**Kick-off: self-driving disinfection robot, dry mist and UV-C**

A rental firm lends disinfection robots to hospitals by the week and wants its own fleet. The units are loaded into vans, bumped by beds, wiped with disinfectant and handed to staff who have never seen them. Plan for 200 a year, with parts under €7,000 per robot.

**Work**
- Carries 15 litres of disinfectant and releases the mist on all sides, at least 1.35 m above the floor.
- At least 140 W of UV-C lamps, lighting all round. The lamps must go out when a person comes within 4 m on any side.
- 24 V supply, 600 W with everything on, for 1.3 hours.
- A 12-inch touch screen, read standing.

**Fit**
- Footprint within 600 × 600 mm. It parks under a shelf 1,350 mm above the floor.
- It charges at the firm's existing docks: two contacts 105 mm apart, centres 88 mm above the floor.
- No more than 75 kg with an empty tank, for the vans' tail lifts.

**Driving**
- 0.7 m/s on level floors, and a stop within 0.4 m.
- Crosses 5 mm door sills.
- Holds on a 1:12 ramp, full and without power.

**Safety**
- Nothing that closes on a hand may press harder than 50 N.
- One stop button cuts motion, mist and lamps.
- No liquid may reach the electronics, even after overfilling.

**Upkeep**
- The firm's depots have hand tools only. Battery and lamps must change without removing body covers, and a cracked cover must be replaceable by itself.

Processes and suppliers are open. Please come back with a layout, the numbers behind it, and an honest list of what is still unproven.

The designer's answer:

## What the brief loads onto the machine

I plan on 64 kg dry, an estimate, and 79 kg full. On a 1:12 ramp the full robot pulls downhill with 79 × 9.81 × 0.083 = 64 N. Rolling drag at 2 % adds about 15 N when climbing.

At 600 W for 1.3 hours it uses 780 Wh. A 25.6 V, 40 Ah lithium pack holds 1,024 Wh, so about three quarters is used.

## Mist above 1.35 m, parking below it

A fixed head fails: with its slots at 1.35 m, its lid stands above the shelf's 1,350 mm. So the head rises 300 mm. Its slots then lie at 1,537 mm. Lowered, the head's top is at 1,254 mm, and the screen's upper edge, at 1,280 mm, is the highest point.

The chimney under the head takes the middle of the body, which rules out a central lamp column. Four 40 W tubes go into the corners instead, each with a mirror behind it.

Heavy things go low: battery on the chassis between the wheels, tank above it, mist chamber above that. Computer, control board and lamp ballasts hang on the rear and side of the posts, higher than the tank and the chamber. The wheels' driver lies under the lower deck, beneath a screwed cover.

## A head that comes down by its own weight

A nut fixed to the carriage would press down with the motor's full force, up to 300 N. I let the carriage only rest on the nut, over a 20 mm rubber buffer. The screw can push up but never pull down, so the head descends by its own weight, about 32 N.

- **Drive:** a Tr12 × 4 screw at 300 rpm gives 20 mm/s. The lift is rated 200 N against 32 N.
- **Holding:** 32 N on a 4 mm lead gives at most 32 × 4 / 2π = 20 N·mm, which screw and gear-head friction hold without a brake.
- **Guiding:** the head's axis is 112 mm from the two 12 mm rods, a moment of 32 × 0.112 = 3.6 N·m. Ball bushings and an acetal ring at the roof take it.

## Wheels that grip while casters keep it upright

Geared motors with belts cost less but add parts to wear and adjust in a depot. I choose direct-drive hub motors in 170 mm tyres.

| Per pair of wheels | Needed | Available |
|---|---|---|
| Climbing 1:12, full | 79 N | 2 × 5 / 0.085 = 118 N rated |
| Holding without power | 64 N | 2 × 4 / 0.085 = 94 N from brakes |

Each wheel sits on a trailing arm. The spring, at 2.26 N/mm and pressed 30.5 mm, gives 69 N. Through levers of 164 and 104 mm that is 109 N at the axle. With the 37 N hub and the arm, each tyre carries about 150 N. The four casters keep the other 328 N of the dry weight.

## Keeping the liquid on its own side

A pump lifts liquid into a closed chamber, where an overflow holds it 35 mm over a ten-disc atomizer. A fan draws air through the service door and a closed duct, so this air never passes the electronics. The riser slides inside the fixed duct, so condensate runs back inward.

The filler is a funnel behind a locked hatch, without a loose cap. Spills and leaks reach a tray under the tank, then a pipe past the battery to the floor.

## Covers for 200 a year

Injection moulds for 871 mm high shells would have to be paid off over 200 sets a year, which the €7,000 aim cannot carry. Vacuum forming needs one-sided tools. It asks for round edges, even draws and seams that accept scatter: 1.5 mm between rim and base cover. Four separate shells let the firm replace one.

| Pieces | Material | Process and what it asks |
|---|---|---|
| Shells, roof, base covers | ABS | vacuum-formed, routed; rounded edges |
| Head, screen housing | PP, ABS | injection-moulded; draft, even walls |
| Chassis plate | S235 steel, 5 mm | laser-cut, tapped |
| Decks, panels, sensor brackets | 5052 aluminium, 2 to 4 mm | laser-cut, some bent |
| Posts, chimney | 6063 aluminium | extruded, sawn |
| Arms, cheeks, carriage | 6061 aluminium | milled; the carriage laser-cut, then bored |
| Tank; mist chamber | HDPE; PP | rotomoulded; round corners |
| Lids, mist ducts, tray | PP | cut, sawn or formed, then welded |
| Nut fork, guide ring | acetal | laser-cut |

Bought: hub motors, casters, front bumper, lift screw and gearmotor, battery, atomizer, pump, fan, lamps, screen, computer, sensors and locks.

## Leads, hoses and the stop circuit

The power for lift, lamps and mist runs up beside one rear post; signals and the control board's own supply run beside the other, through grommets. The wheel cables leave through the hollow axles. Feed and drain hoses have 8 mm bores; the chamber's overflow has 12 mm, because it must pass by gravity all that the pump feeds.

The stop button and the front bumper each open the contactor that feeds wheels, lift, lamps and mist. The computer stays on. Without that supply the wheel brakes close. The control board closes the contactor again only when someone starts the robot on the screen.

## Building it and opening it again

The chassis gets wheels, casters and base covers, with the front bumper already bonded on. The tower is built aside from lower deck, posts, tank, lift and mist unit, then bolted on. Shells drop onto pins and are screwed at the top. Roof, screen and head follow, and the battery last.

In the depot, the battery slides out rearward behind a small door held by two screws. A tube lifts off its socket and swings out through its 64 mm opening. The atomizer comes out through the service door.

## Check against the brief

| Target | Verdict |
|---|---|
| 600 × 600 mm | met: 514 × 591 mm, from the front bumper to the charging contacts |
| Under 1,350 mm parked | met: 1,280 mm |
| Mist at 1.35 m | met: 1,537 mm, from a slot on each side; how much mist arrives there is to be tested |
| 15 litres | met by calculation: up to the overflow's lower edge the tank holds 390 × 226 × 175 mm, 15.4 litres, less 0.2 for pump, pipe and rounded corners; with tank and overflow 27 mm lower it would be 13.0 litres before fittings; 4 mm stay free under the mist chamber; the filling is to be measured, and how much more the overflow's flap holds back is to be tested |
| 140 W UV-C | met: 160 W, and all round: each tube shines 2 × atan(32 / 16) = 127° wide through its corner's opening |
| Lamps out at 4 m | to be tested: four 120° radars, 6 m range |
| 600 W for 1.3 h | met by calculation: 1.7 h from a full pack |
| 12-inch screen | met: 12.1 inches, leaning back 44° |
| Dock contacts | met: 105 mm apart, 88 mm high |
| 75 kg | 64 kg estimated; to be weighed |
| 0.7 m/s | met while no radar reports anyone and no mist is sprayed: 90 rpm gives 0.8 m/s; otherwise missed, at 0.2 and 0.3 m/s, and the firm must be asked whether that will do |
| Stop in 0.4 m | to be tested, above all on wet floors: 0.27 m from the brakes' 94 N, plus their delay; an ordinary slow-down at 0.5 m/s² would take 0.64 m, so the computer brakes at 1.2 m/s²: 0.8² / (2 × 1.2) = 0.27 m, which leaves the computer (0.4 − 0.27) / 0.8 = 0.16 s to react |
| Hold on 1:12 | met by the brakes: 94 N against 64 N; the tyres need a friction of 64 / 300 = 0.21, to be tested on wet ramps |
| 5 mm sills | to be tested: the arms let each wheel move 10 mm up and down, but the 75 mm casters must also climb the edge; from a standstill the front two need about 0.58 × 475 / 2 = 138 N, over the rated 118 N, so if they stick, larger ones are needed |
| 50 N on a hand | going down 32 N estimated, to be tested; going up missed, with up to 300 N against something fixed above the head; driving missed: at sides and rear the wheels can push with up to 282 N, and at 0.8 m/s the front bumper too hits with far more than 50 N |
| Stop button | met by the circuit |
| Liquid kept from electronics | to be tested by overfilling |
| Battery and lamps without removing covers | battery met; tube change to be tested |
| Single covers replaceable | met for the four shells, once head and roof are off; missed for the base cover, which needs the tower lifted off, so it must be split into front and rear halves that can be unscrewed from outside and drawn out under the shells, and its light band, which reaches up behind them, must hang from the lower deck instead; still to be worked out are screws within reach, since the present four lie behind the band, plugs for the leads of sonars, charging contacts and bumper, and a seal between band and cover, where liquid from wiping could run in |
| €7,000 | not costed; formed covers and laser-cut sheet serve it, but quotes must come in before release |
| Vans, beds, wiping, new staff | not shown: shaking, tipping and a trial with new staff are to be tested, and ABS and acrylic against the firm's disinfectants, some of which crack them |

Trade-offs, and what they still need:
- Felt and duct seal must drag less than the head's weight, or it will not come down.
- Going up, the head can push something held above it with up to 300 N. A load cell under the carriage must stop the motor before 50 N above the weighed head, 32 + 50 = 82 N by the estimate, and once a held head leaves the nut, lest it fall. Still to be worked out are a cell that lets the screw through, a lead that follows the nut over 300 mm, and its input on the control board. Since the rubber buffer yields little, the control board raises the head at 5 mm/s instead of 20; the overrun is to be tested.
- Sonars, cameras and a lidar behind a 156 mm front slot must see obstacles; what they miss would meet a hard cover. So a foam bumper, 60 mm deep, opens the contactor, and while a radar reports anyone the robot keeps to 0.2 m/s, to stop within the bumper's give: 79 × 0.2² / (2 × 94) = 0.02 m, plus the brakes' delay. If the foam gives half its depth, that delay may last (0.03 − 0.02) / 0.2 = 0.05 s. The bumper reaches from 78 to 123 mm above the floor and doesn't feel higher edges, such as bed frames. Sides and rear have no bumper: turning, or backing at 0.1 m/s, the robot can still meet someone with a hard cover, and how hard is to be tested. As the wheels push with up to 2 × 12 / 0.085 = 282 N, sides and rear need contact strips that open the contactor too. The front bumper's top slopes away below the sonars; whether they see clear over it is to be tested. Its force on a hand is to be tested, and so is how hard it hits at 0.8 m/s, with 0.27 m still to roll. Stopping within half the foam would take 79 × 0.8² / (2 × 0.03) = 843 N, so a safety-rated scanner must stop the robot before it touches anyone.
- Braking down a ramp takes much longer than on the level, since only 30 N of brake force is left over. Downhill the computer keeps to 0.3 m/s, to stop in 79 × 0.3² / (2 × 30) = 0.12 m. From 0.2 m/s it would still take 0.05 m, more than half the foam's depth, so downhill it keeps to 0.1 m/s while a radar reports anyone: 79 × 0.1² / (2 × 30) = 0.01 m, plus the brakes' delay.

The model below has neither the load cell, the divided base cover, the side and rear strips nor the safety-rated scanner. I hold its release until all are in.

design.py (build123d, millimetres) builds the pieces and their assembly, and ends with product, the parts list, where each made piece names the folder of its shop programs. Its other words: bodies: what moves as one, the first standing still; joins: how the copies of a body hold; joints: a tree, each at 0 in the pose drawn; stops: copies that meet at the end of a range; couples: gears, screws, belts and cables; rolls: how it runs on the floor; springs: their two ends; cables: drawn only; order: each copy with the way it comes from, and how far; show: about six seconds of the product at work; along: threaded on before the wire is fixed; yearly: how many are made in a year; spec: the ratings, loads, sizes and flows of such a product; drives: what moves each axis; tools: tool points with their payload; unit: two parts of one bought reducer or screw. Part 1 of 5:

FILE: design.py
"""Self-driving disinfection robot: dry mist from a rising head, and four UV-C tubes in the body's corners."""
import math
from functools import cache

from build123d import *


# ---- Skin. A plan is (half width, half depth, radius of the bowed sides, corner radius).
WALL, FORMED_R, DRAFT = 3, 8, 1
BODY, BASE, ROOF = (248, 241, 1500, 110), (257, 264, 2000, 125), (150, 158, 1500, 55)
RIM_Z, BASE_Z, CREASE_Z, BASE_TOP = 28, 67, 185, 208
RIM_TAPER, RIM_LIP, BASE_DRAFT, SHOULDER, BASE_MOUTH = 5, 14, 2.5, 19, (202, 220, 2000, 70)
BODY_Z, BODY_TOP, EAVES_Z, ROOF_Z, EAVES = 229, 1100, 1109, 1166, 2
SEAM_GAP, EDGE_GAP, BOND, ROUTED_R = 0.3, 0.6, 0.2, 3.5  # seams between the covers, glue lines, and corners of routed openings
RIM_GAP = 1.5  # the seam between rim and base cover takes up the scatter of both formed heights
BAND_HALF, BAND_R, LED_W, LED_T = 231, 104, 10, 2
NOTCH_TOP_HALF, NOTCH_FOOT_HALF, NOTCH_TOP = 116, 138, 54
STRIP_W, STRIP_H, STRIP_Z, STRIP_Y = 156, 11, 38, -258
SONAR_ANGLES, SONAR_Z, SONAR_PITCH, SONAR_D, SONAR_HOLE = (1.35, 13, 68), 153, 18, 12, 12.3
PANEL_HALF, PANEL_TOP, PANEL_CUT, PANEL_RISE, PANEL_SLOPE, PANEL_R = 105, 913, 42, 7, 35, 10
RECESS_HALF, RECESS_Z, RECESS_TOP, RECESS_DEPTH, RECESS_SLOPE, RECESS_R = 110, 350, 995, 11, 28, 14
GUIDE_TOP_HALF, GUIDE_FOOT_HALF, GUIDE_Z, GUIDE_W, GUIDE_T, GUIDE_R = 113, 92, 1001, 8, 8, 12
EYE_W, EYE_H, EYE_SLOT_W, EYE_SLOT_H, EYE_Z, EYE_PANE_T = 98, 27, 49, 10, 1087, 6
SLIT_W, SLIT_Z = 11, 925
OVAL_W, OVAL_H, OVAL_Z, OVAL_RIM = 72, 25, 524, 5
HATCH_Y, HATCH_Z, HATCH_W, HATCH_H, HATCH_HINGES = -62, 860, 96, 80, (-37, 37)
GAUGE_Y, GAUGE_Z, GAUGE_TOP, GAUGE_W = 20, 468, 857, 7
KEY_Y, KEY_Z, SIDE_SCREW_Y, SIDE_SCREW_Z = -72, 295, -63, 1091
DOOR_W, DOOR_H, DOOR_Z, DOOR_HINGES, VENT, VENT_PITCH, VENTS = 156, 600, 672, (-190, 190), (110, 6), 10, 4  # the rear
DOOR_BREAK = 0.3
STOP_Y, STOP_HOLE, DRAIN_X, DRAIN_Z, DRAIN_HOLE = 200, 22.5, 60, 264, 34  # stop button on the roof's rear slope, and the tank's drain
BAY_W, BAY_H, BAY_Z, BAY_SCREW_ANGLE, BAY_SCREW_Z, BAY_TAB, BAY_TAB_HOLE = 250, 94, 109, 3.3, 160, (30, 18, 10), 8  # battery door
REAR_SONAR, RADAR, RADAR_Z = 13, (24, 40, 10), 1041  # sensors to the rear and sides
BUMPER_W, BUMPER_ROWS, BUMPER_LEAD_AT = 480, ((78, 60), (105, 60), (123, 25)), (40, 117)  # rows: height and depth; lead: angle and height
SCREEN_W, SCREEN_H, SCREEN_R, SCREEN_LEAN, SCREEN_Y, SCREEN_Z = 288, 228, 14, 44, -242, 1116
GLASS_T, TUB_EDGE, TUB_DEPTH, BEZEL, SPEAKER_AT, SPEAKER_SLOT = 3, 12, 21, 12, (60, 8), (60, 3)
POD_W, POD_BACK, POD_LEAN, POD_FLOOR = 150, -78, 4.5, 4
HOUSING_R = 2  # inside the screen housing's corners; their outside has one wall more
VESA, VESA_AT, POD_SCREWS, POD_HOLE_Y, CABLE_HOLE = (200, 100), 150, (60, (-140, -98)), -115, 22  # VESA 200 x 100
MAST_Y, MAST_W, MAST_R, MAST_TOP, MAST_WALL, MAST_PLAY = 57, 150, 40, 1494, 2.5, 2
FLUTE_W, FLUTE_TOP, FLUTE_DEPTH, FLUTE_R = 56, 1471, 2, 10
HEAD_W, HEAD_R, NOZZLE_W, NOZZLE_H, NOZZLE_Z, NOZZLE_IN = 234, 70, 38, 5, 43, 11
BOWL_ROWS, LID_ROWS = ((30, 0), (10, 9), (0, 37)), ((30, 0), (55, 20), (60, 32))  # height over the chimney, inset
HEAD_CREASE, HEAD_WALL, HEAD_SCREWS, SKIRT, CORD_AT, CORD_D, ROOT_R = LID_ROWS[0][0], 2.5, (44, 96), (4.3, 5.7, 3), 3.6, 1.6, 0.8  # inside the head
LAMP_Z, LAMP_TOP, LAMP_ANGLE, LAMP_OPENING = 258, 1064, 40, 64
TUBE_D, TUBE_L, TUBE_AT, CAP_D, CAP_H = 15, 843, 89, 18.6, 36  # T5 tube 843 on a four-pin base
MIRROR_BACK, MIRROR_HALF, MIRROR_FLARE, MIRROR_WING, MIRROR_T = 67, 19, 23, 35, 0.8
LAMP_BLOCK_T, LAMP_SCREW_X, LAMP_BORE, LAMP_LEAD_IN = 12, 19, CAP_D + 0.6, 22

# ---- Drive base
CHASSIS_Z, CHASSIS_T, CHASSIS_INSET = 105, 5, 12
CHASSIS_TOP = CHASSIS_Z + CHASSIS_T
TRACK, WHEEL_R, TYRE_W, HUB_R, AXLE_D, AXLE_FLAT = 400, 85, 50, 70, 16, 6.5
ARM_X, ARM_W, ARM_H, ARM_END, ARM_SWING = 150, 30, 22, 78, 5.5
ARM_TOP = WHEEL_R - AXLE_FLAT
PIVOT_Y, PIVOT_Z, PIN_D, BUSH_D, BUSH_FLANGE = -104, ARM_TOP - ARM_H / 2, 10, 12, 1
CHEEK_W, CHEEK_T, CHEEK_SCREWS = 24, 12, 6.5
CHEEK_X = ARM_W / 2 + BUSH_FLANGE + CHEEK_T / 2
CLAMP_L, CLAMP_H, CLAMP_GAP, CLAMP_SCREWS = 44, 25, 1, 15
SPRING_Y, SPRING_D, SPRING_WIRE, SPRING_COILS, SPRING_FREE, SPRING_SEAT = 60, 25, 2.5, 15, 138, 2  # 150 N on each tyre; the casters keep more than half of the dry weight
SPRING_ROD_D, NECK_D, CLIP_GROOVE = 16, 10, (8, 1.05)  # groove for an E-clip DIN 6799 8
BRIDGE_SPAN, ROD_HOLE, ARM_BUFFER_D, ARM_BUFFER_T = 24, 15, 18, 5
SPACER_D, SPACER_L, SPACER_AT = 12, CHASSIS_Z - RIM_Z - WALL, (215, 112)
BRIDGE_Z = CHASSIS_TOP + SPACER_L
SPRING_L = BRIDGE_Z - ARM_TOP + SPRING_SEAT
CASTER_AT, CASTER_R, CASTER_W, CASTER_TRAIL, CASTER_HOLES = (162, 170), 37.5, 24, 20, 23
BATTERY, BATTERY_REAR, BATTERY_SOCKETS, BATTERY_PLUG_Z = (200, 330, 90), 190, (-60, -20, 60), 185  # load, data and charge sockets
BATTERY_STRAP_Y, BATTERY_STRAP_T, BATTERY_STRAP_SCREW = -95, 2, 113
BATTERY_EAR, EAR_T, BRACKET_W, BRACKET_L, BRACKET_SCREWS = (113, 25), 3, 22, 36, (18, 30)
PAD, PAD_T, PAD_GAP, TANK_PAD_T, TANK_PAD_GAP = (180, 24), 5, 3.5, 12, 8  # foam under the straps of battery and tank
PILLAR_D, PILLAR_AT = 20, (112, 138)
LIDAR_Y, LIDAR_Z, LIDAR_H, LIDAR_HOLES, LIDAR_FEET = -213, 29, 40, 22, 52
DRIVER_AT, DRIVER_HOLES = (0, -188), (72, 27)
CONTACTOR_AT, MAIN_FUSE_AT, EAR_HOLES = CASTER_AT, (-CASTER_AT[0], CASTER_AT[1]), 35
MOTOR_LEAD_AT, MOTOR_LEAD_HOLE, LIDAR_LEAD_Y, REAR_LEAD_AT = (110, -60), 14, -240, (132, 215)
CLIFF_AT, CLIFF_HOLES, CLIFF_H = (95, 228), 16, 12
CONTACT_ANGLE, CONTACT_Z, CONTACT_D, CONTACT_H, CONTACT_STUD = 1.5, 88, 28, 4, 18
TERMINAL_T, TERMINAL_AT, TERMINAL_L = 0.8, 11, 9

# ---- Frame
DECK_T, PLATE_T, SHEET_T, DECK_INSET = 4, 3, 2, 6
DECK_TOP, TOP_Z = LAMP_Z - LAMP_BLOCK_T, LAMP_TOP + LAMP_BLOCK_T
DECK_Z, TOP_TOP = DECK_TOP - DECK_T, TOP_Z + PLATE_T
POST, POST_AT = 30, (150, 145)  # 30 x 30 profile with slot 8
POST_IN, POST_OUT, POST_SIDE = POST_AT[1] - POST / 2, POST_AT[1] + POST / 2, POST_AT[0] + POST / 2
LUG_W, LUG_L, LUG_T, LUG_HOLE, LUG_ANGLES = 18, 28, 12, 19, (5.1, 85.3)
ACCESS, ACCESS_Y, COVER, COVER_SCREW_X = (156, 52), -200, (188, 60), 86  # over the servo driver
GROMMET_D, DECK_GROMMETS, TOP_GROMMETS = 36, ((120, 178), (-120, 178), (-120, -178)), ((-138, 181),)
PANEL_W, RACK_Z, RACK_TOP, RACK_SCREWS, RACK_GROMMETS = 316, 792, 1072, (810, 930, 1055), ((112, 850), (-112, 850))
COMPUTER_AT, COMPUTER_HOLES = (-60, 1012), (68, 40)
BOARD_AT, BOARD, BOARD_HOLES, BOARD_LIFT = (0, 850), (180, 100, 2), (85, 45), 10
PLUG_ROWS = ((-36, 11, ("supply", "contactor", "bus", "battery", "sonar", "cliff", "dock", "band light", "level bar", "fan", "chamber level", "valve", "tank level", "pump", "key")),
             (36, 15, ("lift", "lower limit", "upper limit", "computer", "serial", "stop", "guide light", "person", "mist relay", "lamp relay", "drive rail")))  # height, pitch, plugs
RELAYS_AT, FUSES_AT, FUSES_HOLES, BOOSTER_AT, BOOSTER_HOLES = ((50, 1030), (100, 1030)), (76, 935), 52, (0, 680), 60
WING_Z, WING_TOP, WING_SCREWS, BALLAST_Y, BALLAST_Z, BALLAST_HOLES = 630, 1074, (655, 1040), (-90, -30, 30, 90), 910, 82
DEPTH_BRACKET, DEPTH_HOLES, EYE_HOLES, EYE_Y = (200, 52, 40), 22.5, 35, -216
RING_W, RING_L, RING_T, WIPER_T, WIPER_SPACER_D, RING_SCREWS = 210, 176, 8, 2, 10, (93, 62)
HINGE_BACK, HINGE_IN, HINGE_R, DOOR_GAP, LOCK_BACK, LOCK_D, LOCK_FLATS, STOP_T, CAM_T = 18, 7, 26, 1, 27, 19, 16, 12, 2
LOCK_GRIP, STOP_W, STOP_LAP, FRAME_RETURN = WALL + STOP_T + 0.5, 18, 6, 90

# ---- Head lift
TRAVEL, LEAD, LIFT_X, ROD_SPAN, ROD_D, SPIGOT_D, SPIGOT_L = 300, 4, -112, 50, 12, 7, 2.5
CARRIAGE_T, BUFFER_T, BUSHING_D, BUSHING_L, PILOT, NUT_D, FLANGE_PCD = 10, 8, 21, 57, 6, 22, 32  # LMFP12LUU bushings, Tr12 x 4 nut
FLANGE_D, FLANGE_T, NUT_L, SCREW_WAY, FORK_W, FORK_SLOT, FORK_T = 42, 6, 30, 16, 56, 13, 5
NUT_BUFFER_D, NUT_BUFFER_T = 28, 20
MAST_Z = TOP_Z - BUFFER_T
CARRIAGE_Z = MAST_Z - CARRIAGE_T
NUT_Z = CARRIAGE_Z - NUT_BUFFER_T
SHELF_TOP = CARRIAGE_Z + PILOT - BUSHING_L - TRAVEL - BUFFER_T
SHELF_Z, SHELF_FLANGE, SHELF_SCREW, SHELF_PIN_D, SHELF_PIN_L = SHELF_TOP - PLATE_T, 30, 18, 5, 36
SHELF_PIN_Z = SHELF_Z - SHELF_PIN_D / 2
BLOCK_W, BLOCK_H, BLOCK_BORE, BLOCK_HOLES, BEARING, MOTOR_GAP, MOTOR_PCD = 48, 22, 19, 18, (8, 22, 7), 40, 28  # two 608 bearings
MOTOR_Z = SHELF_Z - BLOCK_H - MOTOR_GAP - PLATE_T
PORT_AT, PORT_D, LIMIT_L, LIMIT_GAP = 58.5, 10, 48, 1
CARRIAGE_END = LIFT_X - 22
DUCT_D, DUCT_WALL, DUCT_TOP, RISER_D, RISER_WALL, RISER_Z = 90, 3, 1155, 75, 2.5, 1130
COLLAR_D, COLLAR_H, COLLAR_SOCKET, COLLAR_BORE, SEAL_D, SEAL_H, SEAL_LIP_D, SEAL_LIP_H = 102, 33, 18, 76.6, 83, 5, 79, 3

# ---- Mist unit
TANK, TANK_WALL, TANK_R, GROOVES, GROOVE_W, GROOVE_DEPTH = (400, 236, 212), 5, 12, (-65, 25), 30, 5
TRAY, TRAY_WING_W, TRAY_WING_Y, TRAY_R, TRAY_T, TRAY_H, TRAY_DRAFT = (418, 256), 196, (-166, 218), 14, 2, 34, 2  # holds 3 litres beside the tank, more than the chamber's filling
TRAY_DRAIN_AT, TRAY_DRAIN_D, TRAY_DRAIN_Z, TRAY_NUT_D, TRAY_NUT_HEAD, TRAY_NUT_L = (-117, 100), 16, 90, 7, (12, 1.5), 17
DRAIN_WASHER_T, DRAIN_WASHER_GAP = 2, 1.5  # rubber under the coupling's nut takes up the formed wall's uneven inside
CRADLES, CRADLE_L, CRADLE_HORN, CRADLE_T = (-140, 0, 140), 248, 8, 10
TRAY_FLOOR, TANK_Z = DECK_TOP + 2.2, DECK_TOP + 22  # forming thins the tray's floor less than its walls
CRADLE_H, STRAP_Z = TANK_Z - TRAY_FLOOR, TRAY_FLOOR + TRAY_NUT_HEAD[1]
TANK_TOP = TANK_Z + TANK[2]
OUTLET_Y, SPILL_X, SPILL_Z, SPILL_HOLE, SPILL_OUT, SPILL_HOSE = 85, -20, 454, 16, 20, (16, 12, 177)  # 15 litres lie below the overflow
STRAP_W, STRAP_T, STRAP_HALF, STRAP_SCREW = 25, 1.5, 125, 141
TANK_LID_AT, TANK_LID_D, TANK_LID_T, TANK_MOUTH, TANK_LID_PCD, GASKET_T = (122, 42), 130, 8, 94, 114, 2
TANK_LID_TOP = TANK_TOP + GASKET_T + TANK_LID_T
GASKET_FREE, BLIND_HOLE, BLIND_FLANGE, BLIND_L = 3, 6, 8, 9  # closed-cell silicone sponge, squeezed down to the flanges of closed-end inserts
O_RING, O_GROOVE = (14, 2), (6.8, 9.4, 1.5)
PUMP_AT, TANK_FLOAT_AT, RETURNS_AT = (22, -14), (-20, 22), ((18, 28), (-22, -26))  # on the tank's lid
FILLER_X, FILLER_D, FILLER_WALL, FILLER_SEAL_D, FILLER_Z = 156, 50, 2.5, 58, TANK_Z + TANK_WALL + 12  # the liquid closes the pipe's foot against the fan's air
FILLER_PLATE, FILLER_SCREWS = (90, 100, 10), [(-35, 24), (-35, -24), (-5, 40), (-5, -40)]
WELL, WELL_Z, WELL_WALL, WELL_THROAT, WELL_FUNNEL, WELL_R = (106, 128, 209), 776, 4, 70, 20, 8
WELL_MOUTH, WELL_MOUTH_Z, WELL_SEAL_W, WELL_SEAL_T, WELL_SEAL_GAP = (98, 148), 894, 8, 10, 7
WELL_X = BODY[0] - RECESS_DEPTH - WALL - WELL_SEAL_GAP
BOX, BOX_Y, BOX_WALL, BOX_MOUTH, LID_T = (140, 320, 190), -5, 5, (92, 277), 10
BOX_TOP = SHELF_Z - LID_T - GASKET_T
BOX_Z = BOX_TOP - BOX[2]
BOX_SIDE_SCREWS, BOX_END_SCREWS = (57, (-100, -30, 40, 110)), (25, 147)
HAND_HOLE, HAND_HOLE_Z, HAND_RIM, GLAND_AT = (84, 120), 582, 20, (0, 45)  # in the chamber's rear end, behind the service door
BOX_COVER_Y = BOX_Y + BOX[1] / 2 + GASKET_T
ATOMIZER, ATOMIZER_FEET, HANGER_AT, HANGER_D, LIQUID_OVER = (69, 273.4, 47), 3, (20, 33), 10, 35
ATOMIZER_Z, HANGER_L = BOX_Z + BOX_WALL + ATOMIZER_FEET, BOX_COVER_Y - BOX_Y - ATOMIZER[1] / 2
WEIR_Z = ATOMIZER_Z + ATOMIZER[2] + LIQUID_OVER - 4  # the middle of the overflow, which runs full and holds the liquid at its crown
BOX_PORTS = [(TANK_LID_AT[1] + PUMP_AT[1], 640), (TANK_LID_AT[1] + RETURNS_AT[0][1], WEIR_Z), (-112, BOX_Z + 17), (-143, WEIR_Z)]  # feed, overflow, drain, and the float, well clear of the discs
BARB_HOLE, BAFFLE_Y, BAFFLE, BAFFLE_T, TONGUE_W, TONGUE_X = 12, -24, (88, 80), 8, 12, 34
BOX_PORT_HOLES, OVERFLOW_R = (BARB_HOLE, SPILL_HOLE, BARB_HOLE, BARB_HOLE), 48  # the overflow has the spill hose's size, so that it takes all that the pump gives
FAN_Y, FAN, FAN_H, FAN_HOLES, FAN_BORE = -72, 80, 38, 35.75, 76
INTAKE_Z, INTAKE_H, INTAKE_WALL, INTAKE_R, INTAKE_LEG, INTAKE_BOX = SHELF_Z + GASKET_T + FAN_H, 54, 3, 6, (78, 118), (140, 60)
INTAKE_REAR, FILTER, FILTER_Z = BODY[1] - RECESS_DEPTH - WALL - 1.5, (120, 40, 16), INTAKE_Z + INTAKE_H / 2
INTAKE_FEET, INTAKE_LIFT, FAN_HEAD_HOLE = [(sum(INTAKE_LEG) / 2, y) for y in (FAN_Y, 100)], INTAKE_Z - GASKET_T - SHELF_TOP, 8
HOSE_D, HOSE_BORE, HOSE_R, HOSE_SEAT, CLIP_W, BARB_L, ELBOW_AT = 11, 8, 35, 5, 6, 19, (6, 9)

UP, DOWN, RIGHT, LEFT, BACK, FORE = (0, 0, 1), (0, 0, -1), (1, 0, 0), (-1, 0, 0), (0, 1, 0), (0, -1, 0)
PITCH = {3: 0.5, 4: 0.7, 5: 0.8, 6: 1, 8: 1.25, 10: 1.5, 12: 1.75}
CLEAR = {3: 3.4, 4: 4.5, 5: 5.5, 6: 6.6, 8: 9, 12: 12.5}
CLINCH_HOLE, INSERT_HOLE = {4: 5.4, 5: 6.4}, {3: 4, 4: 5}
STANDING, HANGING = (Align.CENTER, Align.CENTER, Align.MIN), (Align.CENTER, Align.CENTER, Align.MAX)
OUT = Rot(90, 0, 0)  # turns z toward the front


# ---- Helpers
def pair(v):
    return v, -v


def quad(x, y, about=(0, 0)):
    return [(about[0] + a, about[1] + b) for a in pair(x) for b in pair(y)]


def ring(pcd, count, start=0, about=(0, 0)):
    return [(about[0] + pcd / 2 * math.cos(a), about[1] + pcd / 2 * math.sin(a)) for a in (math.radians(start + 360 * k / count) for k in range(count))]


def tan(degrees):
    return math.tan(math.radians(degrees))


def at(point, way=UP):
    """A place whose z points along way; on an upright face its y points up."""
    return Plane(point, Vector(UP).cross(Vector(way)) if abs(Vector(way).Z) < 0.5 else RIGHT, way).location


def level(points, z, way=UP):
    return [at((x, y, z), way) for x, y in points]


def front(y):
    """The plane seen from the front at depth y: its x is x, its y is z, and it faces -y."""
    return Plane.XZ.offset(-y)


def circles(points, d, mode=Mode.SUBTRACT):
    """Round holes in the sketch at hand."""
    with Locations(*points):
        Circle(d / 2, mode=mode)


def sink(places, d, depth):
    """Round holes in the part at hand, against each place's z."""
    with Locations(*places):
        Cylinder(d / 2, depth, align=HANGING, mode=Mode.SUBTRACT)


def core(size):
    return round(size - PITCH[size] + 0.01, 1)


def tapped(places, size, depth):
    """Blind threads, drilled three pitches deeper."""
    sink(places, size, depth)
    sink(places, core(size), depth + 3 * PITCH[size])


def rod(d, z0, z1, points=((0, 0),), mode=Mode.ADD):
    with Locations(*level(points, min(z0, z1))):
        Cylinder(d / 2, abs(z1 - z0), align=STANDING, mode=mode)


def block(l, w, z0, z1, points=((0, 0),), mode=Mode.ADD):
    with Locations(*level(points, min(z0, z1))):
        Box(l, w, abs(z1 - z0), align=STANDING, mode=mode)


def turned(*profile):
    """Adds a body of revolution about z, from (radius, z) corners."""
    with BuildSketch(Plane.XZ) as section:
        Polygon(*profile, align=None)
    revolve(section.sketch, Axis.Z)


def bent(points, t, r):
    """The section of a strip of thickness t, bent along its middle line with the inside radius r."""
    points = [Vector(p) for p in points]
    lefts = [Vector(UP).cross(b - a).normalized() for a, b in zip(points, points[1:])]
    mitres = [(a + b) * (t / 2 / (1 + a.dot(b))) for a, b in zip(lefts[:1] + lefts, lefts + lefts[-1:])]
    with BuildSketch() as section:
        Polygon(*(p + m for p, m in zip(points, mitres)), *[p - m for p, m in zip(points, mitres)][::-1], align=None)
        for p, m, a, b in zip(points[1:], mitres[1:], lefts, lefts[1:]):
            inward = math.copysign(1, a.cross(b).Z)
            for corner_at, radius in ((p - m * inward, r + t), (p + m * inward, r)):
                fillet(section.vertices().sort_by_distance(corner_at)[0], radius)
    return section.sketch


def hat(span, height, reach, t):
    """A hat section in x and z: span and height inside, the feet on z = 0 and out to reach."""
    half = [(reach, t / 2), ((span + t) / 2, t / 2), ((span + t) / 2, height + t / 2)]
    return Plane.XZ * bent([*half, *[(-x, z) for x, z in half[::-1]]], t, t)


def trapezoid(foot_half, top_half, z, top, r=0.0, over=0.0, inset=0.0):
    """A trapezoid seen from the front, drawn on past its top by over."""
    lean = (top_half - foot_half) / (top - z)
    half = lambda level_z: foot_half + lean * (level_z - z) - inset * math.hypot(1, lean)
    with BuildSketch() as outline:
        Polygon(*[(s * half(h), h) for s, h in ((-1, z + inset), (1, z + inset), (1, top + over), (-1, top + over))], align=None)
        if r:
            fillet(outline.vertices().group_by(Axis.Y)[0], r - inset)
    return outline.sketch


def corner(plan):
    """The centre of a plan's corner arc."""
    half_x, half_y, bow, r = plan
    a, b = Vector(half_x - bow, 0), Vector(0, half_y - bow)
    return (a + b) / 2 + Vector(UP).cross(b - a).normalized() * math.sqrt((bow - r) ** 2 - (b - a).length ** 2 / 4)


def bowed(plan, z=0, inset=0):
    """The face of a plan at height z: four bowed sides and four round corners."""
    half_x, half_y, bow, r = plan
    c = corner(plan)
    to_side, to_end = (c - Vector(half_x - bow, 0)).normalized(), (c - Vector(0, half_y - bow)).normalized()
    side, mid, end = (c + way * (r - inset) for way in (to_side, (to_side + to_end).normalized(), to_end))
    flip = lambda p, sx, sy: (sx * p.X, sy * p.Y)
    with BuildSketch(Plane.XY.offset(z)) as face:
        with BuildLine():
            for s in (1, -1):
                ThreePointArc(flip(side, s, -s), (s * (half_x - inset), 0), flip(side, s, s))
                ThreePointArc(flip(side, s, s), flip(mid, s, s), flip(end, s, s))
                ThreePointArc(flip(end, s, s), (0, s * (half_y - inset)), flip(end, -s, s))
                ThreePointArc(flip(end, -s, s), flip(mid, -s, s), flip(side, -s, s))
        make_face()
    return face.sketch


def around(plan, angle, z, inset=0.0):
    """The place on a plan's outline that faces angle degrees from the front; its -y points outward."""
    half_x, half_y, bow, r = plan
    c, way = corner(plan), Vector(math.sin(math.radians(angle)), -math.cos(math.radians(angle)))
    x, y = abs(way.X), abs(way.Y)
    if x * (bow - r) < c.X:
        centre, radius = Vector(0, half_y - bow), bow
    elif y * (bow - r) < c.Y:
        centre, radius = Vector(half_x - bow, 0), bow
    else:
        centre, radius = c, r
    p = centre + Vector(x, y) * (radius - inset)
    return Location((math.copysign(p.X, way.X), math.copysign(p.Y, way.Y), z), (0, 0, angle))


def plan_of(places):
    return [(p.position.X, p.position.Y) for p in places]


def flat_edges(part, low, high):
    """The level edges of a part between two heights."""
    return [e for e in part.edges() if e.bounding_box().size.Z < 0.1 and low < e.center().Z < high]


# ---- Places that pieces share
FLANK = (BODY[1], BODY[0], *BODY[2:])  # the body's plan as seen from a side
LAMPS = [around(BODY, a, 0, BODY[3]) for a in (LAMP_ANGLE, -LAMP_ANGLE, 180 - LAMP_ANGLE, 180 + LAMP_ANGLE)]
LAMP_HOLES = plan_of(lamp * Pos(x, -TUBE_AT) for lamp in LAMPS for x in pair(LAMP_SCREW_X))
TUBES = plan_of(lamp * Pos(0, -TUBE_AT) for lamp in LAMPS)
LUGS = [around(BODY, side + s * (90 - LUG_ANGLES[1] if side % 180 else LUG_ANGLES[0]), 0, WALL + 0.05) for side in (0, 90, 180, 270) for s in (1, -1)]
LUG_HOLES = plan_of(lug * Pos(0, LUG_HOLE) for lug in LUGS)
SIDE_SCREW_ANGLE = 90 + math.degrees(math.asin(SIDE_SCREW_Y / BODY[2]))
TABS = [around(BODY, a, SIDE_SCREW_Z, WALL + 0.05) for a in pair(SIDE_SCREW_ANGLE)]
BASE_LEAN = BASE_DRAFT / (CREASE_Z - BASE_Z)
SONARS = [around(BASE, a, SONAR_Z, BASE_LEAN * (SONAR_Z - BASE_Z)) * OUT for angle in (*SONAR_ANGLES, 180 - REAR_SONAR) for a in pair(angle)]
on_rear = lambda angles, z: [around(BASE, 180 + a, z, BASE_LEAN * (z - BASE_Z)) * Rot(90 - math.degrees(math.atan(BASE_LEAN)), 0, 0) for a in angles]
*CONTACTS, DOCK_EYE = on_rear((*pair(CONTACT_ANGLE), 0), CONTACT_Z)
BAY_SCREWS = on_rear(pair(BAY_SCREW_ANGLE), BAY_SCREW_Z)
BUMPER_LEAD = around(BASE, *BUMPER_LEAD_AT, BASE_LEAN * (BUMPER_LEAD_AT[1] - BASE_Z)) * OUT
SCREEN = Plane((0, SCREEN_Y, SCREEN_Z), RIGHT, (0, -math.cos(math.radians(SCREEN_LEAN)), math.sin(math.radians(SCREEN_LEAN))))
VESA_HOLES = quad(VESA[0] / 2, VESA[1] / 2, (0, VESA_AT))
POD_HOLES = [(x, y) for x in pair(POD_SCREWS[0]) for y in POD_SCREWS[1]]
RING_HOLES, PORTS = quad(*RING_SCREWS, (0, MAST_Y)), quad(PORT_AT, PORT_AT)
RODS, SCREW_AT = [(LIFT_X, MAST_Y + y) for y in pair(ROD_SPAN)], (LIFT_X, MAST_Y)
FLANGE_HOLES = [p for centre in RODS for p in ring(FLANGE_PCD, 4, 45, centre)]
CASTERS = quad(*CASTER_AT)
CASTER_BOLTS = [p for centre in CASTERS for p in quad(CASTER_HOLES, CASTER_HOLES, centre)]
CHEEKS = [(x + dx, PIVOT_Y) for x in pair(ARM_X) for dx in pair(CHEEK_X)]
CHEEK_HOLES = [(x, y + dy) for x, y in CHEEKS for dy in pair(CHEEK_SCREWS)]
BRIDGE_HOLES = [(x, SPRING_Y + dy) for x in pair(ARM_X) for dy in pair(BRIDGE_SPAN)]
BRACKET_Y = BATTERY_REAR - EAR_T
CHASSIS_M5 = [*[(x, BRACKET_Y - y) for x in pair(BATTERY_EAR[0]) for y in BRACKET_SCREWS], *[(x, BATTERY_STRAP_Y) for x in pair(BATTERY_STRAP_SCREW)]]
BATTERY_EARS = [at((x, BATTERY_REAR, CHASSIS_TOP + BATTERY_EAR[1]), BACK) for x in pair(BATTERY_EAR[0])]
CLIFF_M4 = [(x + dx, y) for x, y in quad(*CLIFF_AT) for dx in pair(CLIFF_HOLES)]
LIDAR_M4 = [(x, LIDAR_Y) for x in pair(LIDAR_FEET)]
CHASSIS_M4 = [*quad(*DRIVER_HOLES, DRIVER_AT), *[(x, y + dy) for x, y in (CONTACTOR_AT, MAIN_FUSE_AT) for dy in pair(EAR_HOLES)]]
MOTOR_LEADS, REAR_LEADS = ([(x, spot[1]) for x in pair(spot[0])] for spot in (MOTOR_LEAD_AT, REAR_LEAD_AT))
CHASSIS_GROMMETS = [(0, LIDAR_LEAD_Y), *MOTOR_LEADS, *REAR_LEADS]
PLUGS = {name: (pitch * ((len(names) - 1) / 2 - k), height) for height, pitch, names in PLUG_ROWS for k, name in enumerate(names)}  # on the board
COVER_HOLES = [(x, ACCESS_Y) for x in pair(COVER_SCREW_X)]
FILLER_HOLES = [(FILLER_X + x, HATCH_Y + y) for x, y in FILLER_SCREWS]
STRAP_HOLES = [(x, y) for x in GROOVES for y in pair(STRAP_SCREW)]
TANK_LID_HOLES = ring(TANK_LID_PCD, 6, 30)
BOX_SIDE_HOLES = [(x, BOX_Y + y) for x in pair(BOX_SIDE_SCREWS[0]) for y in BOX_SIDE_SCREWS[1]]
BOX_END_HOLES = quad(*BOX_END_SCREWS, (0, BOX_Y))
HAND_SCREWS = [(a * (HAND_HOLE[0] + HAND_RIM) / 2, b * (HAND_HOLE[1] + HAND_RIM) / 2) for a in (-1, 0, 1) for b in (-1, 0, 1) if a or b]
FAN_SCREWS, HANGERS = quad(FAN_HOLES, FAN_HOLES, (0, FAN_Y)), [(x, ATOMIZER_Z + HANGER_AT[1] - HAND_HOLE_Z) for x in pair(HANGER_AT[0])]
RACK_M4 = [*quad(*COMPUTER_HOLES, COMPUTER_AT), *[(x, z + 22) for x, z in RELAYS_AT], *[(FUSES_AT[0] + x, FUSES_AT[1]) for x in pair(FUSES_HOLES)]]
RACK_M6, WING_M6 = [(x, z) for x in pair(POST_AT[0]) for z in RACK_SCREWS], [(y, z) for y in pair(POST_AT[1]) for z in WING_SCREWS]
WING_M4 = [*[(y, BALLAST_Z + z) for y in BALLAST_Y for z in pair(BALLAST_HOLES)], *[(BOOSTER_AT[0] + y, BOOSTER_AT[1]) for y in pair(BOOSTER_HOLES)]]
LIMITS = [(MAST_Y, CARRIAGE_Z + CARRIAGE_T / 2 - z) for z in (0, TRAVEL)]
# A door's frame lies on the skin in the middle of its hinged edge: x across the door, y inward, z along the hinge.
HATCH = Plane((BODY[0] - RECESS_DEPTH, HATCH_Y, HATCH_Z), UP, FORE).location
DOOR = Plane((DOOR_W / 2, BODY[1] - RECESS_DEPTH, DOOR_Z), LEFT, UP).location
HINGES = [HATCH * Pos(-HINGE_BACK, HINGE_IN, z) for z in HATCH_HINGES] + [DOOR * Pos(-HINGE_BACK, HINGE_IN, z) for z in DOOR_HINGES]
LOCKS = [HATCH * Pos(HATCH_H - LOCK_BACK, 0) * OUT, DOOR * Pos(DOOR_W - LOCK_BACK, 0) * OUT]
KEY_SWITCH = around(BODY, 90 + math.degrees(math.asin(KEY_Y / BODY[2])), KEY_Z) * OUT
REAR_SLOPE = math.atan2(ROOF_Z - EAVES_Z, BODY[1] + EAVES - 0.5 - ROOF[1])
STOP_BUTTON = at((0, STOP_Y, ROOF_Z - (STOP_Y - ROOF[1]) * math.tan(REAR_SLOPE)), (0, math.sin(REAR_SLOPE), math.cos(REAR_SLOPE)))
DRAIN = Pos(DRAIN_X, TRAY_WING_Y[1] - (DECK_TOP + TRAY_H - DRAIN_Z) * tan(TRAY_DRAFT), DRAIN_Z) * Rot(-TRAY_DRAFT, 0, 0) * at((0, 0, 0), BACK)  # on the tray's rear wall


# ---- Shells: vacuum-formed ABS, routed. Each is drawn facing the front.
def creases(part, depth):
    """The edges that lie on a shell's face, which looks toward -y, and are no blends."""
    faces = [f for f in part.faces() if f.center().Y < -depth and abs(f.normal_at().Z) < 0.9]
    sharp = lambda e, a, b: a.normal_at(e @ 0.5).get_angle(b.normal_at(e @ 0.5)) > 15
    return [e for k, a in enumerate(faces) for b in faces[:k] for e in a.edges() if any(e.is_same(o) for o in b.edges()) and sharp(e, a, b)]


@cache
def front_form(plan, inset):
    """The solid under the front shell's face, with its raised panel."""
    sunk = 12
    grow = (sunk + PANEL_RISE) / tan(PANEL_SLOPE) - inset / math.sin(math.radians(PANEL_SLOPE))
    half, top, cut = PANEL_HALF + grow, PANEL_TOP + grow, PANEL_CUT + grow * (2 - math.sqrt(2))
    with BuildPart() as panel:
        with BuildSketch(front(sunk - plan[1])) as foot:
            Polygon((-half, 0), (half, 0), (half, top - cut), (half - cut, top), (cut - half, top), (-half, top - cut), align=None)
            fillet(foot.vertices().filter_by(lambda v: v.Y > 1), PANEL_R + grow)
        extrude(amount=sunk + PANEL_RISE + 1, taper=90 - PANEL_SLOPE)
        extrude(bowed(plan, BODY_Z - 40, inset - PANEL_RISE), BODY_TOP, mode=Mode.INTERSECT)
        fillet([e for e in creases(panel.part, plan[1] - sunk + 1)], FORMED_R - inset)
    with BuildPart() as form:
        extrude(bowed(plan, BODY_Z - 40, inset), BODY_TOP - BODY_Z + 80)
        add(panel.part)
    return form.part


@cache
def sunk_form(plan, inset):
    """The solid under a side or rear shell's face, with its sunk panel."""
    out = RECESS_DEPTH + 5
    grow = out / tan(RECESS_SLOPE) + inset * tan(RECESS_SLOPE / 2)
    with BuildPart() as recess:
        with BuildSketch(Plane(at((0, RECESS_DEPTH + inset - plan[1] - out, (RECESS_Z + RECESS_TOP) / 2), BACK))):
            RectangleRounded(2 * (RECESS_HALF + grow), RECESS_TOP - RECESS_Z + 2 * grow, RECESS_R + grow)
        extrude(amount=out, taper=90 - RECESS_SLOPE)
        fillet(recess.faces().sort_by(Axis.Y)[-1].edges(), FORMED_R + inset)
    with BuildPart() as form:
        extrude(bowed(plan, BODY_Z - 40, inset), BODY_TOP - BODY_Z + 80)
        add(recess.part, mode=Mode.SUBTRACT)
        fillet(creases(form.part, plan[1] - RECESS_DEPTH - inset), FORMED_R - inset)
    return form.part


def seam(plan):
    """Where two shells meet, in the middle of a corner."""
    return corner(plan) + Vector(1, 1) * (plan[3] * math.sqrt(0.5))


def lamp_edge(plan):
    """How far from a shell's middle the lamp openings begin."""
    angle = LAMP_ANGLE if plan == BODY else 90 - LAMP_ANGLE
    return corner(plan).X + plan[3] * math.sin(math.radians(angle) - math.asin(LAMP_OPENING / 2 / plan[3]))


def lamp_openings(plan):
    with BuildSketch(front(0)) as openings:
        with Locations(*[(x, (LAMP_Z + LAMP_TOP) / 2) for x in pair(lamp_edge(plan) + 30)]):
            RectangleRounded(60, LAMP_TOP - LAMP_Z, ROUTED_R)
    return openings.sketch


@cache
def plain_shell(form, plan):
    """A shell from seam to seam, with its share of two lamp openings."""
    with BuildPart() as shell:
        add(form(plan, 0))
        add(form(plan, WALL), mode=Mode.SUBTRACT)
        block(2 * (seam(plan).X - 3 * SEAM_GAP), 100, BODY_Z, BODY_TOP, [(0, -seam(plan).Y - SEAM_GAP - 50)], Mode.INTERSECT)
        extrude(lamp_openings(plan), 300, mode=Mode.SUBTRACT)
    return shell.part


def guide_outline(inset=0.0, over=0.0):
    return trapezoid(GUIDE_FOOT_HALF, GUIDE_TOP_HALF, GUIDE_Z, BODY_TOP, GUIDE_R, over, inset)


def front_openings():
    with BuildSketch(front(0)) as openings:
        add(guide_outline(over=10))
        with Locations((0, (SLIT_Z + GUIDE_Z + 10) / 2)):
            RectangleRounded(SLIT_W, GUIDE_Z + 10 - SLIT_Z, ROUTED_R)
        with Locations((0, OVAL_Z)):
            SlotOverall(OVAL_W + 4, OVAL_H + 4)
    return openings.sketch


def hatch_openings():
    with BuildSketch(front(0)) as openings:
        with Locations((HATCH_Y, HATCH_Z + HATCH_H / 2)):
            RectangleRounded(HATCH_W, HATCH_H, ROUTED_R)
        with Locations((GAUGE_Y, (GAUGE_Z + GAUGE_TOP) / 2)):
            SlotOverall(GAUGE_TOP - GAUGE_Z, GAUGE_W, rotation=90)
    return openings.sketch


def rear_openings():
    with BuildSketch(front(0)) as openings:
        with Locations((0, DOOR_Z)):
            RectangleRounded(DOOR_W, DOOR_H, ROUTED_R)
    return openings.sketch


def make_front_shell():
    with BuildPart() as shell:
        add(plain_shell(front_form, BODY))
        extrude(front_openings(), 300, mode=Mode.SUBTRACT)
    return shell.part


def make_hatch_shell():
    with BuildPart() as shell:
        add(plain_shell(sunk_form, FLANK))
        extrude(hatch_openings(), 300, mode=Mode.SUBTRACT)
        sink([at((KEY_Y, -FLANK[1], KEY_Z), FORE)], LOCK_D + 0.5, 10)
        sink([at((SIDE_SCREW_Y, -FLANK[1], SIDE_SCREW_Z), FORE)], CLEAR[4], 10)
    return shell.part


def make_side_shell():
    with BuildPart() as shell:
        add(plain_shell(sunk_form, FLANK))
        sink([at((-SIDE_SCREW_Y, -FLANK[1], SIDE_SCREW_Z), FORE)], CLEAR[4], 10)
    return shell.part


def make_rear_shell():
    with BuildPart() as shell:
        add(plain_shell(sunk_form, BODY))
        extrude(rear_openings(), 300, mode=Mode.SUBTRACT)
        sink([at((-DRAIN_X, -BODY[1], DRAIN_Z), FORE)], DRAIN_HOLE, 10)
    return shell.part


def make_shell_lug():  # bonded inside the shells
    with BuildPart() as lug:
        with BuildSketch() as outline:
            Rectangle(LUG_W, LUG_L, align=(Align.CENTER, Align.MIN))
            fillet(outline.vertices().group_by(Axis.Y)[-1], 5)
        extrude(amount=LUG_T)
        sink(level([(0, LUG_HOLE)], LUG_T), CLEAR[5], LUG_T)
    return lug.part


# ---- The face: light guide, inset and windows, cut from sheet
def make_light_guide():
    with BuildPart() as guide:
        with BuildSketch():
            add(guide_outline(BOND))
            add(guide_outline(GUIDE_W, 1), mode=Mode.SUBTRACT)
        extrude(amount=GUIDE_T)
    return guide.part


def eye_outline(play=0.0):
    return trapezoid(EYE_W / 2, EYE_W / 2, BODY_TOP - EYE_H, BODY_TOP, 2, 0 if play else 1, play)


def make_inset():
    with BuildPart() as inset:
        with BuildSketch():
            add(guide_outline(GUIDE_W + BOND))
            add(eye_outline(), mode=Mode.SUBTRACT)
        extrude(amount=WALL)
    return inset.part


def make_camera_window():
    with BuildPart() as window:
        with BuildSketch():
            add(eye_outline(BOND))
            with Locations((0, EYE_Z)):
                SlotOverall(EYE_SLOT_W, EYE_SLOT_H, mode=Mode.SUBTRACT)
        extrude(amount=WALL + 1)
    return window.part


def pane(w, h, r, thickness=WALL):
    """A window that is bonded into an opening of these sizes."""
    with BuildPart() as window:
        with BuildSketch():
            SlotOverall(w - 2 * BOND, h - 2 * BOND) if 2 * r == h else RectangleRounded(w - 2 * BOND, h - 2 * BOND, r)
        extrude(amount=thickness)
    return window.part


def make_camera_pane():
    """A bar that stands proud of the black window."""
    return pane(EYE_SLOT_W, EYE_SLOT_H, EYE_SLOT_H / 2, EYE_PANE_T)


def make_oval_window():
    return pane(OVAL_W, OVAL_H, OVAL_H / 2)


def make_lidar_window():
    return pane(STRIP_W, STRIP_H, 1)


def make_level_window():
    return pane(GAUGE_TOP - GAUGE_Z, GAUGE_W, GAUGE_W / 2)


def make_slit_window():
    with BuildPart() as window:
        extrude(trapezoid(SLIT_W / 2, SLIT_W / 2, SLIT_Z, GUIDE_Z, ROUTED_R, inset=BOND), WALL)
    return window.part


def make_oval_bezel():
    """A raised rim round the depth camera's window; z = 0 is the crown of the front panel."""
    bow = BODY[2] + PANEL_RISE
    with BuildPart() as bezel:
        with BuildSketch(Plane.XY.offset(-1)):
            SlotOverall(OVAL_W + 2 * OVAL_RIM, OVAL_H + 2 * OVAL_RIM)
        extrude(amount=3)
        fillet(bezel.edges().group_by(Axis.Z)[-1], 1.5)
        with Locations((0, 0, -bow)):
            Cylinder(bow + 0.05, 100, rotation=(90, 0, 0), mode=Mode.SUBTRACT)
        with BuildSketch(Plane.XY.offset(1)):
            SlotOverall(OVAL_W + 3.4, OVAL_H + 3.4)
        extrude(amount=-WALL - 1)
        with BuildSketch(Plane.XY.offset(-1)):
            SlotOverall(OVAL_W, OVAL_H)
        extrude(amount=WALL, mode=Mode.SUBTRACT)
        with BuildSketch():
            SlotOverall(OVAL_W - 3, OVAL_H - 3)
        extrude(amount=-WALL, mode=Mode.SUBTRACT)
    return bezel.part


# ---- Filler hatch and service door
def door_leaf(across, along):
    with BuildSketch() as leaf:
        with Locations((across / 2, 0)):
            RectangleRounded(across - 2 * DOOR_GAP, along - 2 * DOOR_GAP, ROUTED_R - DOOR_GAP)
        with BuildSketch(mode=Mode.SUBTRACT):  # the cam lock's double-D hole, 19 x 16
            with Locations((across - LOCK_BACK, 0)):
                Circle(LOCK_D / 2 + BOND)
                Rectangle(2 * LOCK_D, LOCK_FLATS + 2 * BOND, mode=Mode.INTERSECT)
    return leaf.sketch


def make_hatch():
    with BuildPart() as hatch:
        extrude(door_leaf(HATCH_H, HATCH_W), WALL)
    return hatch.part


def make_service_door():  # its slots lie over the intake's filter, and nowhere else
    with BuildPart() as door:
        with BuildSketch():
            add(door_leaf(DOOR_W, DOOR_H))
            with Locations((DOOR_W / 2, FILTER_Z - DOOR_Z)), GridLocations(0, VENT_PITCH, 1, VENTS):
                SlotOverall(*VENT, mode=Mode.SUBTRACT)
        extrude(amount=WALL)
    return door.part


def make_door_frame():  # the service door's stop, which runs round its opening up to the hinges
    with BuildPart() as frame:
        with BuildSketch():
            with Locations((DOOR_W / 2, 0)):
                RectangleRounded(DOOR_W + 2 * (STOP_W - STOP_LAP), DOOR_H + 2 * (STOP_W - STOP_LAP), 6)
                RectangleRounded(DOOR_W - 2 * STOP_LAP, DOOR_H - 2 * STOP_LAP, 6, mode=Mode.SUBTRACT)
            Rectangle(2 * STOP_W, DOOR_H - 2 * FRAME_RETURN, mode=Mode.SUBTRACT)
        extrude(amount=STOP_T)
    return frame.part


def make_door_stop():
    with BuildPart() as stop:
        with BuildSketch():
            with Locations((STOP_W / 2 - STOP_LAP, 0)):
                RectangleRounded(STOP_W, 36, 3)
        extrude(amount=STOP_T)
    return stop.part


def make_lock_cam():
    with BuildPart() as cam:
        with BuildSketch():
            with Locations((12, 0)):
                SlotOverall(40, 16)
            Rectangle(5.2, 5.2, mode=Mode.SUBTRACT)
        extrude(amount=CAM_T)
    return cam.part


# ---- Base covers
@cache
def base_form(inset):
    slope = math.atan2(BASE_TOP - CREASE_Z, SHOULDER - BASE_DRAFT)
    rows = [(BASE_Z - 20, inset - 20 * BASE_LEAN), (CREASE_Z - inset * math.tan(math.pi / 4 - slope / 2), BASE_DRAFT + inset), (BASE_TOP - inset, SHOULDER + inset * math.tan(slope / 2))]
    with BuildPart() as form:
        loft([bowed(BASE, z, back) for z, back in rows], ruled=True)
        fillet(flat_edges(form, CREASE_Z - 5, BASE_TOP + 1), 7 - inset)
    return form.part


SONAR_HOLES = [sonar * Pos(0, y, 2) for sonar in SONARS for y in pair(SONAR_PITCH / 2)]


def bay_outline(gap=0.0):
    with BuildSketch(front(BASE[1] - 35)) as outline:
        with Locations((0, BAY_Z + BAY_H / 2)):
            RectangleRounded(BAY_W - 2 * gap, BAY_H - 2 * gap, ROUTED_R - gap)
    return outline.sketch


def make_base_cover():
    with BuildPart() as cover:
        add(base_form(0))
        add(base_form(WALL), mode=Mode.SUBTRACT)
        split(bisect_by=Plane.XY.offset(BASE_Z))
        extrude(bowed(BASE_MOUTH, BASE_TOP + 1), -10, mode=Mode.SUBTRACT)
        sink(level(quad(*SPACER_AT), BASE_TOP), CLEAR[5], WALL)
        extrude(bay_outline(), -40, mode=Mode.SUBTRACT)
        sink([*SONAR_HOLES, DOCK_EYE * Pos(0, 0, 2)], SONAR_HOLE, 8)
        sink([p * Pos(0, 0, 2) for p in (*CONTACTS, BUMPER_LEAD)], CLEAR[6], 8)
    return cover.part


def make_battery_door():
    """Behind it two screws hold the battery by its ears; without them the pack slides out rearward while the robot stands"""
    with BuildPart() as door:
        extrude(bay_outline(EDGE_GAP), -40)
        add(base_form(WALL), mode=Mode.SUBTRACT)
        add(base_form(0), mode=Mode.INTERSECT)
        sink([p * Pos(0, 0, 2) for p in BAY_SCREWS], CLEAR[4], 8)
    return door.part


def make_front_bumper():
    """Bonded to the base cover's front. Its top slopes away, so that the sonars look over it."""
    with BuildPart() as bumper:
        loft([bowed(BASE, z, -deep) for z, deep in BUMPER_ROWS], ruled=True)
        loft([bowed(BASE, z, BASE_LEAN * (z - BASE_Z) - BOND / 2) for z in (BUMPER_ROWS[0][0] - 5, BUMPER_ROWS[-1][0] + 5)], ruled=True, mode=Mode.SUBTRACT)
        block(BUMPER_W, BASE[1], BUMPER_ROWS[0][0] - 1, BUMPER_ROWS[-1][0] + 1, [(0, -BASE[1])], Mode.INTERSECT)
    return bumper.part


def make_door_tab():  # bonded inside the base cover, on each side of the battery door
    with BuildPart() as tab:
        with BuildSketch(), Locations((BAY_TAB[0] / 2 - BAY_TAB_HOLE, 0)):
            RectangleRounded(*BAY_TAB[:2], 3)
        extrude(amount=BAY_TAB[2])
        sink([at((0, 0, BAY_TAB[2]))], INSERT_HOLE[4], BAY_TAB[2])
    return tab.part


@cache
def rim_form(inset):
    lean = RIM_TAPER / (BASE_Z - RIM_Z)
    with BuildPart() as form:
        loft([bowed(BASE, z, lean * (BASE_Z - z) + inset * math.hypot(1, lean)) for z in (RIM_Z + inset, BASE_Z + 20)], ruled=True)
        fillet(flat_edges(form, 0, BASE_Z), 6 - inset)
    return form.part


def rim_opening():
    """The floor of the rim is open but for a lip and four ears"""
    with BuildSketch() as opening:
        add(bowed(BASE, 0, RIM_LIP))
        with Locations(*quad(SPACER_AT[0] + 20, SPACER_AT[1])):
            SlotOverall(64, 24, mode=Mode.SUBTRACT)
        fillet([v for v in opening.vertices() if v.X ** 2 > (SPACER_AT[0] + 10) ** 2 and abs(abs(abs(v.Y) - SPACER_AT[1]) - 12) < 0.01], 6)
    return opening.sketch


def notch_outline(inset=0.0):
    return front(-BASE[1] + 35) * trapezoid(NOTCH_FOOT_HALF - inset, NOTCH_TOP_HALF - inset, RIM_Z, NOTCH_TOP - inset / 2)


def make_lower_rim():
    with BuildPart() as rim:
        add(rim_form(0))
        add(rim_form(WALL), mode=Mode.SUBTRACT)
        split(bisect_by=Plane.XY.offset(BASE_Z - RIM_GAP), keep=Keep.BOTTOM)
        extrude(rim_opening(), RIM_Z + WALL + 1, mode=Mode.SUBTRACT)
        extrude(notch_outline(), 50, mode=Mode.SUBTRACT)
        sink(level(quad(*SPACER_AT), RIM_Z, DOWN), CLEAR[5], WALL)
    return rim.part

def make_lidar_bezel():
    with BuildPart() as bezel:
        extrude(notch_outline(BOND), 50)
        loft([bowed(BASE, RIM_Z - 1, RIM_TAPER + 1.5), bowed(BASE, NOTCH_TOP + 1, 2)], ruled=True, mode=Mode.INTERSECT)
        extrude(bowed(BASE, RIM_Z - 1, 11), 40, mode=Mode.SUBTRACT)
        with BuildSketch(front(STRIP_Y + 15)):
            with Locations((0, STRIP_Z)):
                RectangleRounded(STRIP_W, STRIP_H, 1)
        extrude(amount=30, mode=Mode.SUBTRACT)
    return bezel.part


def band_section(inset, t):
    """Half the ring of light, from side to side round the front."""
    half = BAND_HALF - inset - t / 2
    return bent([(half, -0.25), (half, -half), (-half, -half), (-half, -0.25)], t, BAND_R - inset - t)


def make_light_band():
    with BuildPart() as band:
        extrude(band_section(0, WALL), DECK_Z - BASE_TOP - 1)
    return band.part


# ---- Top deck, screen, chimney and head
@cache
def roof_form(inset):
    slope = math.atan2(ROOF_Z - EAVES_Z, BODY[0] - ROOF[0])
    rows = [(BODY, BODY_TOP - 20, inset - EAVES - 1), (BODY, EAVES_Z - inset * math.tan(math.pi / 4 - slope / 2), inset - EAVES + 0.5), (ROOF, ROOF_Z - inset, inset * math.tan(slope / 2))]
    with BuildPart() as form:
        loft([bowed(*row) for row in rows], ruled=True)
        fillet(flat_edges(form, BODY_TOP, ROOF_Z + 1), 7 - inset)
    return form.part


def mast_outline(play=0.0):
    with BuildSketch() as outline:
        with Locations((0, MAST_Y)):
            RectangleRounded(MAST_W + 2 * play, MAST_W + 2 * play, MAST_R + play)
    return outline.sketch


def make_top_deck():
    with BuildPart() as deck:
        add(roof_form(0))
        add(roof_form(WALL), mode=Mode.SUBTRACT)
        split(bisect_by=Plane.XY.offset(BODY_TOP + EDGE_GAP))
        extrude(mast_outline(MAST_PLAY), ROOF_Z + 1, mode=Mode.SUBTRACT)
        for points, d in ((RING_HOLES, CLEAR[5]), (POD_HOLES, CLEAR[4]), ([(0, POD_HOLE_Y)], CABLE_HOLE)):
            sink(level(points, ROOF_Z + 1), d, WALL + 2)
        sink([STOP_BUTTON * Pos(0, 0, 1)], STOP_HOLE, WALL + 3)  # 22 mm panel hole
    return deck.part


def screen_outline(depth, inset):
    """The screen's pieces are drawn about the middle of its lower edge, with the glass at z = 0."""
    with BuildSketch(Plane.XY.offset(-depth)) as outline:
        with Locations((0, SCREEN_H / 2)):
            RectangleRounded(SCREEN_W - 2 * inset, SCREEN_H - 2 * inset, SCREEN_R - inset)
    return outline.sketch


def seen_from_screen(point, way):
    return Plane(SCREEN.location.inverse() * at(point, way))


def under_pod(points):
    return [seen_from_screen((x, y, ROOF_Z), DOWN).location for x, y in points]
